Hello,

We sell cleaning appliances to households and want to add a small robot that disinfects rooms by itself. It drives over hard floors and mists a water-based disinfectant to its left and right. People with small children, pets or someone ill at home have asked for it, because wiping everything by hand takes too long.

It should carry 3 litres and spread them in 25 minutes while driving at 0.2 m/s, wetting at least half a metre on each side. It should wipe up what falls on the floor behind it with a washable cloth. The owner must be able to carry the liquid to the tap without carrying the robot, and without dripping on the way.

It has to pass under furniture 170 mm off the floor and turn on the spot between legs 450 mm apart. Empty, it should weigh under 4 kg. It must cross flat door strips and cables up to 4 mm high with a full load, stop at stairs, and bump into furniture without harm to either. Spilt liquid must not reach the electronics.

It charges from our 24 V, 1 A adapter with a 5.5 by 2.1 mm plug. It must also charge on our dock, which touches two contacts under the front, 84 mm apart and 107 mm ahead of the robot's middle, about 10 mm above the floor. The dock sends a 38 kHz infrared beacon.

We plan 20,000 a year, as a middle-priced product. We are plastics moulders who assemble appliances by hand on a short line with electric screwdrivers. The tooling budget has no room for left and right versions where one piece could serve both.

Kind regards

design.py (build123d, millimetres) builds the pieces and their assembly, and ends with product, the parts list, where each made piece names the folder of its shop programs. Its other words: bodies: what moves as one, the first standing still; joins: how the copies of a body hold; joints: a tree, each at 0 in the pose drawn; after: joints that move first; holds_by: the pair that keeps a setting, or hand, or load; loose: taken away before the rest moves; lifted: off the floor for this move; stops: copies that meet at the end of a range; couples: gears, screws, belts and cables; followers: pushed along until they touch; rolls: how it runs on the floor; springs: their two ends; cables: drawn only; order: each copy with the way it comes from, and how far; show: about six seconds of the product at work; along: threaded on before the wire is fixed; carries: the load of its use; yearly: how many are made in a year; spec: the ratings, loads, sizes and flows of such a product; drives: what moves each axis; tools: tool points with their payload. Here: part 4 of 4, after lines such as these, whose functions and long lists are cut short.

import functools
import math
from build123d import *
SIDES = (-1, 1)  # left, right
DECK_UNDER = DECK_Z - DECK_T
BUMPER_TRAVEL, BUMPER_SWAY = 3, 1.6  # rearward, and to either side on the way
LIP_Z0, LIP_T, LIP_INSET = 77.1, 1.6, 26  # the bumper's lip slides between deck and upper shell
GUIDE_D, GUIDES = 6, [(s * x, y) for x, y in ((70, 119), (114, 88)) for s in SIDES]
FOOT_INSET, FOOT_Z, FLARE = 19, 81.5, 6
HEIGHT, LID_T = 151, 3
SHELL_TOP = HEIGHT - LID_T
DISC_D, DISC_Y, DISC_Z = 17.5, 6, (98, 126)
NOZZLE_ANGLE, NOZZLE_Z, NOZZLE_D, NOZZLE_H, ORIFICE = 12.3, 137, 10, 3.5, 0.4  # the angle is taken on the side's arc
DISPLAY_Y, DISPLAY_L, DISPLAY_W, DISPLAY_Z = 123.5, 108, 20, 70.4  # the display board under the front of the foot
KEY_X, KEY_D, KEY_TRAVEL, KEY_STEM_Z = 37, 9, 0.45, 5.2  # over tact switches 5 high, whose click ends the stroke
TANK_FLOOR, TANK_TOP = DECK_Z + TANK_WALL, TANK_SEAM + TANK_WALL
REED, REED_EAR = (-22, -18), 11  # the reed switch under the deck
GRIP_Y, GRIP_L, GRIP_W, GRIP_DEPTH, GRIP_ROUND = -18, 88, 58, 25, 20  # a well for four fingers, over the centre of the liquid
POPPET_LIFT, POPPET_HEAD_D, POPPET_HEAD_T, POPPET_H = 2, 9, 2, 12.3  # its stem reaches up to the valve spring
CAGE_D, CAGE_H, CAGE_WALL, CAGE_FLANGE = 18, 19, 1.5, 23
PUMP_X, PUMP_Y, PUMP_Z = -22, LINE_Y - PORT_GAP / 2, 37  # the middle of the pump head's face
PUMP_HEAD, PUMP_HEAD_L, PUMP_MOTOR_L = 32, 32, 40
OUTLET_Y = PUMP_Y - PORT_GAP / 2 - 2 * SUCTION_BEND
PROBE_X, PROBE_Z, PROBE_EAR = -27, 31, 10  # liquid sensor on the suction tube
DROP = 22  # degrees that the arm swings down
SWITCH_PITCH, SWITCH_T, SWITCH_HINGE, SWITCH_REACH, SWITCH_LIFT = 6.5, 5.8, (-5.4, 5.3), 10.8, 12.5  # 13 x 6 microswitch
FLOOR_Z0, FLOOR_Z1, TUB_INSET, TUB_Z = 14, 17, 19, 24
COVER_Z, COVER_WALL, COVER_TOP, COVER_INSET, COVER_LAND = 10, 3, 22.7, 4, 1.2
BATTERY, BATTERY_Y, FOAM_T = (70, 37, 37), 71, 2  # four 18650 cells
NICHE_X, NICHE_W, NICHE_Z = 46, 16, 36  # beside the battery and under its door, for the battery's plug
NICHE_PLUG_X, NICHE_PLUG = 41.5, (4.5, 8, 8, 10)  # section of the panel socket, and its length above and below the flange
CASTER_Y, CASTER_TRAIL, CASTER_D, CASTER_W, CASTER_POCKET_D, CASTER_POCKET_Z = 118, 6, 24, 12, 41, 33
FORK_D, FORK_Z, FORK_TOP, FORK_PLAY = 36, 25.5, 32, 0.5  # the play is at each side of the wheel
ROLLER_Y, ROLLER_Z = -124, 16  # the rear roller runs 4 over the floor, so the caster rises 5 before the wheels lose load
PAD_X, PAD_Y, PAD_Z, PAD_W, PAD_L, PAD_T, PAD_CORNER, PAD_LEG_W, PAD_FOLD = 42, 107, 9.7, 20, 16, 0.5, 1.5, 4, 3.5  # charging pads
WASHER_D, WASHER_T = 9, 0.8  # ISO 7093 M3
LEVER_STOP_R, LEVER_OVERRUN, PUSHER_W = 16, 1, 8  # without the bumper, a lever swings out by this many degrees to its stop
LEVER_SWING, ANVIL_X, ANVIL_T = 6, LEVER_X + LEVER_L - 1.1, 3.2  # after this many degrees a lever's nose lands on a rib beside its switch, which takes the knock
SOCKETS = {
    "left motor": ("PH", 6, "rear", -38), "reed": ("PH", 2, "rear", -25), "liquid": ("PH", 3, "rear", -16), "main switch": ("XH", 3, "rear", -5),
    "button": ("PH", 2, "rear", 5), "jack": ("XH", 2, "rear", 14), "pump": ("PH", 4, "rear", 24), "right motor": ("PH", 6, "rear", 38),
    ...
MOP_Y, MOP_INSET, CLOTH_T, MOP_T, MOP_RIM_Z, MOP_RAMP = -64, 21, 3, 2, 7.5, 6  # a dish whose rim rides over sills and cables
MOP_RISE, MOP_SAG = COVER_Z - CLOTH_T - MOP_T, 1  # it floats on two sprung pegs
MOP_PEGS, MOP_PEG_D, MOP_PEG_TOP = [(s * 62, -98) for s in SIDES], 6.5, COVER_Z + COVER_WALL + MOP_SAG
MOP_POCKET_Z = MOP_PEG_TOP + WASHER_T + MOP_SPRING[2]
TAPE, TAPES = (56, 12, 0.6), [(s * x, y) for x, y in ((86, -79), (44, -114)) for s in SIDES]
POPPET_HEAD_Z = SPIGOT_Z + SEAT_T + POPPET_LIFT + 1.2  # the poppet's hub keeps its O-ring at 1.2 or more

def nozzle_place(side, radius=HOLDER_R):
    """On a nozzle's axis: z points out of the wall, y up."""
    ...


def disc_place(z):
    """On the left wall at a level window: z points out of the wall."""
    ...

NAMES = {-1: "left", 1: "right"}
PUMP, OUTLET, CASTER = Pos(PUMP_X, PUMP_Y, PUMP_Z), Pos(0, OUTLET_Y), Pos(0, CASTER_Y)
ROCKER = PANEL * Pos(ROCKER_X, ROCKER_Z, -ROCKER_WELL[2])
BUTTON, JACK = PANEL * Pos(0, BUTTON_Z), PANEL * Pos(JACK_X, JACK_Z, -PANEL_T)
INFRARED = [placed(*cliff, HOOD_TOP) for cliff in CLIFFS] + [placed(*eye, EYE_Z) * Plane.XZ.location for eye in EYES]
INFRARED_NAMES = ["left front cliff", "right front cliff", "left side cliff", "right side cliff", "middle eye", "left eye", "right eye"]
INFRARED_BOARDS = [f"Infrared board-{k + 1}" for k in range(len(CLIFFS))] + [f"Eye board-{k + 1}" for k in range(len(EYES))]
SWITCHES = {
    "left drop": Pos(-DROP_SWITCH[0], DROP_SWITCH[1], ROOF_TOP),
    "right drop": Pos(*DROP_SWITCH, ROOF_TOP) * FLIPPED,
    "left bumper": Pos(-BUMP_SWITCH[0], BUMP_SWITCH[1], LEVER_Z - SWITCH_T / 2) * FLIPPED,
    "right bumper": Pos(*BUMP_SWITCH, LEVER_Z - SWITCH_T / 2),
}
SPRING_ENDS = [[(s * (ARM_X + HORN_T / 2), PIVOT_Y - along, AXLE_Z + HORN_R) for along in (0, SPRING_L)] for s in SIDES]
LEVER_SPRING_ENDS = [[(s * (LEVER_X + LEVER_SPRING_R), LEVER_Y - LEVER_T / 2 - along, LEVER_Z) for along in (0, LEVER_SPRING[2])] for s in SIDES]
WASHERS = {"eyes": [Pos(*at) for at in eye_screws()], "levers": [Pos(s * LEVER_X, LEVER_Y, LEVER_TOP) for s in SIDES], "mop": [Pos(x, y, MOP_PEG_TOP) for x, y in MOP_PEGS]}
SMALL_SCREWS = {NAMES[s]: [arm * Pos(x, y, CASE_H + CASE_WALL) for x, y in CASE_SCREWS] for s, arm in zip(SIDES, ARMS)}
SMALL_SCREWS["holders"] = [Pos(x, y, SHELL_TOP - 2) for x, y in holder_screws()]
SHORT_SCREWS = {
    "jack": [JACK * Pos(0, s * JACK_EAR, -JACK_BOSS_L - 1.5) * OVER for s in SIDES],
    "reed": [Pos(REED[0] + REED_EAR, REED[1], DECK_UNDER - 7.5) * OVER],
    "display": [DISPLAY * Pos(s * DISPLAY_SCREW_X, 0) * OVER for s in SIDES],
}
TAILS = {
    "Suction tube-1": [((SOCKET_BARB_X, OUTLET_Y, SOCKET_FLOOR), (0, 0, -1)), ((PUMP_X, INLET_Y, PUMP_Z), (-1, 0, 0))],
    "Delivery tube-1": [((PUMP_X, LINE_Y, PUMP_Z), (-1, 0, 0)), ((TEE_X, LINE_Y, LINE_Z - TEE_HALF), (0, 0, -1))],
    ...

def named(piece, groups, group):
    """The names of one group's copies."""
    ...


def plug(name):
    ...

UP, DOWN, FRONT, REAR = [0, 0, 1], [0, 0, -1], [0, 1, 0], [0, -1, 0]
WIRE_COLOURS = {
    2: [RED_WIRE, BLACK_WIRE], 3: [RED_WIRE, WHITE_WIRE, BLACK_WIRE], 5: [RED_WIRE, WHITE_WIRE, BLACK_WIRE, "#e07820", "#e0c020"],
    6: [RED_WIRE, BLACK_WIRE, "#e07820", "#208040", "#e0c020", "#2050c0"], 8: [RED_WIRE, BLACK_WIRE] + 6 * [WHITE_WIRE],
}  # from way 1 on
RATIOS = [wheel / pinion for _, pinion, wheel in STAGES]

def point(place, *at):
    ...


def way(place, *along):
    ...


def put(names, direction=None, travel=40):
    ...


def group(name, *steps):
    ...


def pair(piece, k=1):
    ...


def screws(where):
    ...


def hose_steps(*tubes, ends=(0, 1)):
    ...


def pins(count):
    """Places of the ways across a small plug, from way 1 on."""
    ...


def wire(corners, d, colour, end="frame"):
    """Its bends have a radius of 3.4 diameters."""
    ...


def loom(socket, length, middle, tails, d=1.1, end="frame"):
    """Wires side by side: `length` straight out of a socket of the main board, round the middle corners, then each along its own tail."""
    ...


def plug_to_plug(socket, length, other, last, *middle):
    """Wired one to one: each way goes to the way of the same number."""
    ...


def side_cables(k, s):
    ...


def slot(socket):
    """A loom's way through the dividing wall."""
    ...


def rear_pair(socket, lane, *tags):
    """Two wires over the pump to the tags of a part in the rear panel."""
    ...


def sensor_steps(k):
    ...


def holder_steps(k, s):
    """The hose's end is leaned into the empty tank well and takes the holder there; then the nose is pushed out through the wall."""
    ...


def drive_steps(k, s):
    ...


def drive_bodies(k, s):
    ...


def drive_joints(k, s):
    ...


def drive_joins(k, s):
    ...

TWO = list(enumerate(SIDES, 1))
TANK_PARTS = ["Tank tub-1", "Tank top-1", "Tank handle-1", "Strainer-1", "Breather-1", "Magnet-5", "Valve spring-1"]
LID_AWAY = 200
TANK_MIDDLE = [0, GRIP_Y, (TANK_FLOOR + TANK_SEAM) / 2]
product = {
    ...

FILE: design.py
    "bodies": {
        "frame": ["Chassis-1"],
        **drive_bodies(1, -1), **drive_bodies(2, 1),
        "caster": ["Caster fork-1", "Caster stem-1", "Caster pin-1", "E-clip-1"], "caster wheel": ["Caster wheel-1"], "rear roller": ["Caster wheel-2"],
        "bumper": ["Bumper-1", "Bumper window-1"],
        **{name + " switch": [f"Microswitch lever-{k}"] for k, name in enumerate(SWITCHES, 1)},
        "pump": ["Pump rotor-1"], "rocker": ["Rocker-1"], "button": ["Button dome-1"], "left key": ["Key-1"], "right key": ["Key-2"],
        "lid": ["Lid-1", "Magnet-3", "Magnet-4"], "tank": TANK_PARTS, "cap": ["Filler cap-1"], "filter": ["Filter-1"], "poppet": ["Poppet-1", "Poppet seal-1"],
        "mop": ["Mop plate-1", *pair("Hook tape"), *pair("Hook tape", 2), *named("Washer", WASHERS, "mop"), *screws("mop")], "cloth": ["Mop cloth-1"],
    },
    "joins": [
        *drive_joins(1, -1), *drive_joins(2, 1),
        ["Bumper window-1", "Bumper-1", "glue"], ["Display glass-1", "Upper shell-1", "glue"], ["Key foil-1", "Upper shell-1", "glue"], ["Battery pad-1", "Chassis-1", "glue"], ["Main switch-1", "Rear panel-1", "snap"],
        ["Tank top-1", "Tank tub-1", "weld"], ["Tank handle-1", "Tank top-1", "weld"], ["Strainer-1", "Tank tub-1", "weld"], ["Breather-1", "Tank top-1", "snap"], ["Tank tub-1", "Magnet-5", "stake"],
        ["Poppet seal-1", "Poppet-1", "press"], ["Pump sleeve-1", "Pump-1", "press"],  # rubber, stretched on
        ["Stem bush-1", "Chassis-1", "press"], ["Caster stem-1", "Caster fork-1", "press"], ["Caster pin-1", "Caster fork-1", "press"], ["Battery socket-1", "Chassis-1", "snap"],
        ["OLED-1", "Display board-1", "solder"], [plug("display board"), "Display board-1", "solder"],
        *([plug(name), "Main board-1", "solder"] for name in SOCKETS), *([plug(name + " sensor"), board, "solder"] for name, board in zip(INFRARED_NAMES, INFRARED_BOARDS)),
        *([f"{lens}-{k}", f"Infrared board-{k}", "solder"] for k in range(1, 5) for lens in ("Infrared lamp", "Phototransistor")),
        *([tube_name, end, "clamp"] for tube_name, *ends in (("Suction tube-1", "Tank socket-1", "Pump-1"), ("Delivery tube-1", "Pump-1", "Tee-1"), ("Short tube-1", "Tee-1", "Anti-drip valve-1"), ("Long tube-1", "Tee-1", "Anti-drip valve-2")) for end in ends),
        *([clamp, tube_name, "clamp"] for tube_name in TAILS for clamp in named("Hose clamp", TAILS, tube_name)),
    ],
    "joints": [
        *drive_joints(1, -1), *drive_joints(2, 1),
        {"name": "caster", "type": "hinge", "on": "frame", "moves": "caster", "at": [0, CASTER_Y, FORK_TOP + 4], "axis": UP},
        {"name": "caster wheel", "type": "hinge", "on": "caster", "moves": "caster wheel", "at": [0, CASTER_Y - CASTER_TRAIL, CASTER_D / 2], "axis": [-1, 0, 0]},
        {"name": "rear roller", "type": "hinge", "on": "frame", "moves": "rear roller", "at": [0, ROLLER_Y, ROLLER_Z], "axis": [-1, 0, 0]},
        {"name": "bumper", "type": "slide", "on": "frame", "moves": "bumper", "at": [0, GUIDES[0][1], LIP_Z0], "axis": REAR, "range": [0, BUMPER_TRAVEL]},
        *({"name": name + " switch", "type": "hinge", "on": "frame", "moves": name + " switch", "at": point(place, *SWITCH_HINGE, SWITCH_T / 2), "axis": way(place, 0, 0, -1), "range": [0, 10.5]} for name, place in SWITCHES.items()),
        {"name": "pump", "type": "hinge", "on": "frame", "moves": "pump", "at": point(PUMP, PUMP_HEAD_L + PUMP_MOTOR_L / 2, 0, 0), "axis": [1, 0, 0]},
        {"name": "rocker", "type": "hinge", "on": "frame", "moves": "rocker", "at": point(ROCKER, 0, 0, 0.75), "axis": [-1, 0, 0], "range": [0, 22], "holds_by": ["Rocker-1", "Main switch-1"]},
        # Button and keys are pushed back by the springs inside their switches
        {"name": "button", "type": "slide", "on": "frame", "moves": "button", "at": point(BUTTON, 0, 0, 0), "axis": FRONT, "range": [0, 1], "holds_by": "hand"},
        *({"name": f"{NAMES[s]} key", "type": "slide", "on": "frame", "moves": f"{NAMES[s]} key", "at": [s * KEY_X, DISPLAY_Y, FOOT_Z], "axis": DOWN, "range": [0, KEY_TRAVEL], "holds_by": "hand"} for s in SIDES),
        # Taken off by hand: the lid holds by magnets, tank and cap by their seals, the filter on the strainer's taper, the cloth by hook tape.
        {"name": "lid", "type": "slide", "on": "frame", "moves": "lid", "at": [0, GRIP_Y, SHELL_TOP], "axis": UP, "range": [0, LID_AWAY], "loose": True},
        {"name": "tank", "type": "slide", "on": "frame", "moves": "tank", "at": TANK_MIDDLE, "axis": UP, "range": [0, 90], "loose": True, "after": {"lid": LID_AWAY}},
        {"name": "cap", "type": "slide", "on": "tank", "moves": "cap", "at": [0, OUTLET_Y, TANK_TOP], "axis": UP, "range": [0, 90], "loose": True, "after": {"lid": LID_AWAY}},
        {"name": "filter", "type": "slide", "on": "tank", "moves": "filter", "at": [0, OUTLET_Y, TANK_FLOOR + CAGE_H], "axis": UP, "range": [0, 75], "loose": True, "after": {"lid": LID_AWAY, "cap": 90}},
        {"name": "poppet", "type": "slide", "on": "tank", "moves": "poppet", "at": [0, OUTLET_Y, TANK_FLOOR], "axis": UP, "range": [-POPPET_LIFT, 0]},
        {"name": "mop", "type": "slide", "on": "frame", "moves": "mop", "at": [0, MOP_PEGS[0][1], COVER_Z], "axis": UP, "range": [-MOP_SAG, MOP_RISE], "lifted": True, "holds_by": "load"},  # the floor holds it up against its springs
        {"name": "cloth", "type": "slide", "on": "mop", "moves": "cloth", "at": [0, TAPES[0][1], CLOTH_T], "axis": DOWN, "range": [0, 10], "loose": True},
    ],
    "stops": [
        *({"joint": f"{NAMES[s]} arm", "at": at, "between": [f"Gear case {NAMES[s]}-1", f"Wheel housing {NAMES[s]}-1"]} for s in SIDES for at in (0, DROP)),
        *({"joint": "bumper", "at": at, "between": ["Bumper-1", "Base shell-1"]} for at in (0, BUMPER_TRAVEL)),
        *({"joint": f"{NAMES[s]} lever", "at": at, "between": [f"Bumper lever-{k}", "Chassis-1"]} for k, s in TWO for at in (-LEVER_OVERRUN, LEVER_SWING)),
        {"joint": "mop", "at": -MOP_SAG, "between": [named("Washer", WASHERS, "mop")[0], "Bottom cover-1"]}, {"joint": "mop", "at": MOP_RISE, "between": ["Mop plate-1", "Bottom cover-1"]},
    ],
    "couples": [
        {"follows": f"{NAMES[s]} {fast}", "drive": f"{NAMES[s]} {slow}", "ratio": -ratio, "between": [f"{a}-{k}", f"{b}-{k}"]}
        for k, s in TWO
        for fast, slow, ratio, a, b in zip(("second gear", "first gear", "rotor"), ("wheel", "second gear", "first gear"), RATIOS[::-1], ("Second gear", "First gear", "Motor pinion"), ("Output gear", "Second gear", "First gear"))
    ],
    "followers": [
        *({"joint": f"{NAMES[s]} lever", "between": [f"Bumper lever-{k}", "Bumper-1"], "toward": -1} for k, s in TWO),
        *({"joint": f"{NAMES[s]} drop switch", "between": [f"Microswitch lever-{k}", f"Gear case {NAMES[s]}-1"], "toward": -1} for k, s in TWO),
        *({"joint": f"{NAMES[s]} bumper switch", "between": [f"Microswitch lever-{k + 2}", f"Bumper lever-{k}"], "toward": -1} for k, s in TWO),
        {"joint": "poppet", "between": ["Poppet-1", "Tank socket-1"], "toward": -1},
    ],
    "springs": [
        *({"copy": f"Suspension spring-{k}", "from": [f"{NAMES[s]} arm", SPRING_ENDS[k - 1][0]], "to": ["frame", SPRING_ENDS[k - 1][1]]} for k, s in TWO),
        *({"copy": f"Lever spring-{k}", "from": [f"{NAMES[s]} lever", LEVER_SPRING_ENDS[k - 1][0]], "to": ["frame", LEVER_SPRING_ENDS[k - 1][1]]} for k, s in TWO),
        *({"copy": f"Mop spring-{k}", "from": ["mop", [x, y, MOP_PEG_TOP + WASHER_T]], "to": ["frame", [x, y, MOP_POCKET_Z]]} for k, (x, y) in enumerate(MOP_PEGS, 1)),
        {"copy": "Valve spring-1", "from": ["poppet", [0, OUTLET_Y, POPPET_HEAD_Z + POPPET_H]], "to": ["tank", [0, OUTLET_Y, TANK_FLOOR + CAGE_H - CAGE_WALL]]},
    ],
    "rolls": {"along": FRONT, "wheels": [["left wheel", "Tyre-1"], ["right wheel", "Tyre-2"], ["caster wheel", "Caster wheel-1"]]},
    # The motors give 5.5 mN m rated and 13 at the drivers' 0.6 A limit; through 65.2 : 1 at 72 % that is 0.26 and 0.6 N m. 330 degrees a second is 0.2 m/s.
    "drives": [
        *({"joint": f"{NAMES[s]} wheel", "by": [f"Wheel motor-{k}", f"Motor shaft-{k}"], "rated": 0.25, "peak": 0.6, "speed": 330, "brake": False} for k, s in TWO),
        {"joint": "pump", "by": ["Pump-1", "Pump rotor-1"], "rated": 0.008, "peak": 0.011, "speed": 18000, "brake": False},  # peak: at its driver's 0.6 A limit
    ],
    "tools": [{"on": "Tank tub-1", "at": TANK_MIDDLE, "payload_kg": 3}],
    # Rails. CHARGE: 24 V 1 A from the jack or the two pads, into the charger on the main board, which gives the battery 16.8 V 0.8 A while the controller finds it between 0 and 45 C.
    #   BATTERY: 14.8 V, 2 A slow fuse, through the main switch, which so cuts every drive. 5 V 0.5 A: step-down converter, for the infrared lamps. 3.3 V 0.2 A: regulator, for logic and sensors.
    #   Diodes feed the converter from BATTERY, jack or pads, so the controller wakes and charges with the battery flat or the main switch off.
    #   The controller reads the jack ahead of its diodes, and keeps wheels and pump off while the adapter's cord is in; from the pads it may drive away.
    # Wheel motors: one DRV8870 bridge each on BATTERY, limited to 0.6 A, pulsed to 12 V; motor and encoder (3.3 V, two inputs) share the 6-way "motor" loom. No brakes: the bridges short the motors.
    # Pump: a third DRV8870 on BATTERY, limited to 0.6 A and pulsed to 12 V, "pump" wires; the controller reads its current and stops it when blocked or dry. Start button: input, "button" wires.
    # Inputs, each by the cable of its name: two drop switches (they stop wheels and pump), two bumper switches, four cliff boards, three eye boards (obstacle and dock beacon), reed switch (tank in place), liquid sensor, battery thermistor.
    # Display board: 3.3 V, I2C, two keys, lamp and remote receiver, by the 8-way loom.
    # Wires take their shortest way; those to the rear panel, reed switch, display and battery are cut 100 longer, to be plugged with the covers held aside
    "cables": [
        *side_cables(1, -1), *side_cables(2, 1),
        *plug_to_plug("middle eye", 5, "middle eye sensor", 8.5, (0, 112, 66)), *plug_to_plug("display", 4, "display board", 4),
        *loom("battery", 11, [(75, BATTERY_Y, 51)], [[(NICHE_PLUG_X, BATTERY_Y - pin, z) for z in (51, NICHE_Z + NICHE_PLUG[2])] for pin in pins(3)], 1.6),
        *(wire([(x, BATTERY_Y - pin, z) for x, z in ((NICHE_PLUG_X, NICHE_Z - NICHE_PLUG[3]), (NICHE_PLUG_X, 19.5), (BATTERY[0] / 2, 19.5))], 1.6, colour) for pin, colour in zip(pins(3), WIRE_COLOURS[3])),
        *loom("pads", 6, [(20, PAD_Y - 2, 44)], [[(s * (PAD_X - PAD_W / 2 - 2), PAD_Y, z) for z in (42 - 4 * s, FLOOR_Z1 + PAD_T)] for s in SIDES[::-1]], 1.4),
        *loom("reed", 5, [], [[(REED[0] - pin, REED[1] + y, DECK_UNDER - 6.5) for y in (8.5, 3.5)] for pin in pins(2)]),
        *loom("liquid", 10, [*slot("liquid"), (PROBE_X, -70, 57)], [[(PROBE_X - pin, OUTLET_Y + 5.5, z) for z in (56, PUMP_Z + 6)] for pin in pins(3)]),
        *rear_pair("main switch", -22, point(ROCKER, 0, 5, -16.5), point(ROCKER, 0, 0, -16.5)),
        *rear_pair("button", 21.5, *(point(BUTTON, s * 3, 0, -20) for s in SIDES)),
        *rear_pair("jack", 27, *(point(JACK, s * 3, 0, -18) for s in SIDES)),
        *loom("pump", 10, slot("pump"), [[point(PUMP, PUMP_HEAD_L + PUMP_MOTOR_L + 3 + s, -9 * s, z) for z in (18, 1.4)] for s in SIDES], 1.4),
    ],
    "order": [
        put("Chassis-1"), put(["Stem bush-1", *pair("Charging pad"), "Battery pad-1", "Battery socket-1"], DOWN, 45),
        group("caster", put("Caster fork-1"), put("Caster stem-1", UP, 12), put("Caster wheel-1", DOWN, 25), put("Caster pin-1", [1, 0, 0], 25)),
        put("@caster", DOWN, 40), put("E-clip-1", [-1, 0, 0], 10),
        put([f"Sensor hood-{k}" for k in range(1, 5)], UP, 30),
        *(step for k in range(len(INFRARED)) for step in sensor_steps(k)),
        put(named("Washer", WASHERS, "eyes"), UP, 5), put(screws("cliffs") + screws("eyes"), UP, 15),
        put(pair("Bumper lever"), UP, 15), put(named("Washer", WASHERS, "levers"), UP, 5), put(screws("levers"), UP, 15), put(pair("Lever spring"), UP, 15),
        *(put([f"Microswitch-{k}", f"Microswitch lever-{k}"], UP, 12) for k in (3, 4)), put(pair("Switch screw", 2), UP, 15),
        *drive_steps(1, -1), put("@left drive", UP, 60), *drive_steps(2, 1), put("@right drive", UP, 60),
        put(["Wheel housing left-1", "Wheel housing right-1"], UP, 45), put(screws("housings"), UP, 45),
        *(put([f"Microswitch-{k}", f"Microswitch lever-{k}"], UP, 12) for k in (1, 2)), put(pair("Switch screw"), UP, 15), put(pair("Suspension spring"), UP, 15),
        group(
            "rear panel", put("Rear panel-1"), put(["Main switch-1", "Rocker-1"], REAR, 30), put(["Button body-1", "Button dome-1"], REAR, 25), put("Button strap-1", REAR, 10),
            put(screws("strap"), REAR, 14), put("Charging jack-1", FRONT, 20), put(named("Short screw", SHORT_SCREWS, "jack"), FRONT, 20),
        ),
        group("pump", put(["Pump-1", "Pump rotor-1"]), put("Pump sleeve-1", [1, 0, 0], 45)),
        put("@pump", UP, 45), put("Pump clamp-1", UP, 25), put(screws("pump"), UP, 25), put("Liquid sensor-1", UP, 20), put(screws("liquid sensor"), UP, 20),
        put("Anti-drip valve-2", UP, 15), *hose_steps("Long tube-1"), put("Tee-1", [-1, 0, 0], 8), *hose_steps("Short tube-1", "Delivery tube-1"), put("Anti-drip valve-1", [-1, 0, 0], 8),
        group("socket", put("Tank socket-1"), put("Socket seal-1", UP, 6)), put("@socket", UP, 25), put(screws("socket"), UP, 15), *hose_steps("Suction tube-1"), *hose_steps(*pair("Riser tube"), ends=[0]),
        group("main board", put("Main board-1"), put(map(plug, SOCKETS), UP, 8)), put("@main board", UP, 20), put(screws("board"), UP, 15),
        group(
            "base shell", put("Base shell-1"), put("@rear panel", REAR, 35), put(screws("panel"), FRONT, 14),
            put("Reed switch-1", DOWN, 15), put(named("Short screw", SHORT_SCREWS, "reed"), DOWN, 15),
        ),
        put("@base shell", UP, 110), put(screws("deck"), DOWN, 60),
        group("bumper", put("Bumper-1"), put("Bumper window-1", FRONT, 30)), put("@bumper", UP, 60),

        group(
            "upper shell", put("Upper shell-1"), put(["Magnet-1", "Magnet-2", "Display glass-1"], UP, 5), put("Key foil-1", UP, 5),
            *(put(f"Level window-{k}", way(disc_place(z), 0, 0, 1), 10) for k, z in enumerate(DISC_Z, 1)),
            put(pair("Key"), DOWN, 15), group("display", put("Display board-1"), put("OLED-1", UP, 8), put(plug("display board"), DOWN, 8)), put("@display", DOWN, 15), put(named("Short screw", SHORT_SCREWS, "display"), DOWN, 12),
        ),
        put("@upper shell", UP, 75), put(screws("wells"), UP, 80),
        *(step for k, s in TWO for step in holder_steps(k, s)), put(named("Small screw", SMALL_SCREWS, "holders"), UP, 14),
        *(step for k, s in TWO for step in (group(f"nozzle {k}", put(f"Nozzle-{k}"), put(f"Swirl core-{k}", way(nozzle_place(s), 0, 0, -1), 14)), put(f"@nozzle {k}", way(nozzle_place(s), 0, 0, 1), 12))),
        group("roller", put("Caster wheel-2"), put("Caster pin-2", [1, 0, 0], 20)), put("@roller", DOWN, 20),
        group("bottom cover", put("Bottom cover-1"), put("Mop plate-1", DOWN, 15), put(named("Washer", WASHERS, "mop"), UP, 5), put(screws("mop"), UP, 15), put(pair("Mop spring"), UP, 8)),
        put("@bottom cover", DOWN, 30), put(screws("cover"), DOWN, 25), put("Battery-1", DOWN, 45), put("Battery door-1", DOWN, 15), put(screws("door"), DOWN, 15),
        put(pair("Hook tape") + pair("Hook tape", 2), DOWN, 5), put("Mop cloth-1", DOWN, 10),
        group(
            "tank", put("Tank tub-1"), put("Magnet-5", DOWN, 5), group("poppet", put("Poppet-1"), put("Poppet seal-1", DOWN, 18)), put("@poppet", UP, 80), put("Valve spring-1", UP, 65), put("Strainer-1", UP, 70),
            put("Tank top-1", UP, 30), put("Tank handle-1", UP, 12), put("Breather-1", UP, 8), put("Filter-1", UP, 75), put("Filler cap-1", UP, 12),
        ),
        put("@tank", UP, 90),
        group("lid", put("Lid-1"), put(["Magnet-3", "Magnet-4"], DOWN, 5)), put("@lid", UP, 15),
    ],
    "show": [
        {"move": {"lid": 60}, "seconds": 0.6}, {"move": {"lid": 0}, "seconds": 0.6},
        {"move": {"rocker": 22, "button": 1}, "seconds": 0.3},
        {"move": {"button": 0, "roll": 400, "pump": 3600}, "seconds": 2, "steady": True},
        {"move": {"bumper": BUMPER_TRAVEL}, "seconds": 0.3},
        {"move": {"bumper": 0, "caster": 180, "roll": 200, "pump": 5400}, "seconds": 1.2},
        {"move": {"caster": 0, "roll": 400, "pump": 7200}, "seconds": 1.2},
    ],
    "carries": [{"on": ["Tank tub-1"], "newtons": 30}],
    "spec": {
        "size": [330, 330, HEIGHT], "grams": 3500, "volts": 14.8, "watts": 10, "run_hours": 25 / 60,
        "flows": [{"of": "water", "bar": 3, "in": [0, OUTLET_Y + 22, TANK_FLOOR + 5], "out": point(nozzle_place(s), 0, 0, NOZZLE_H - 0.3), "bore": 0.3} for s in SIDES],  # disinfectant in water
    },
}
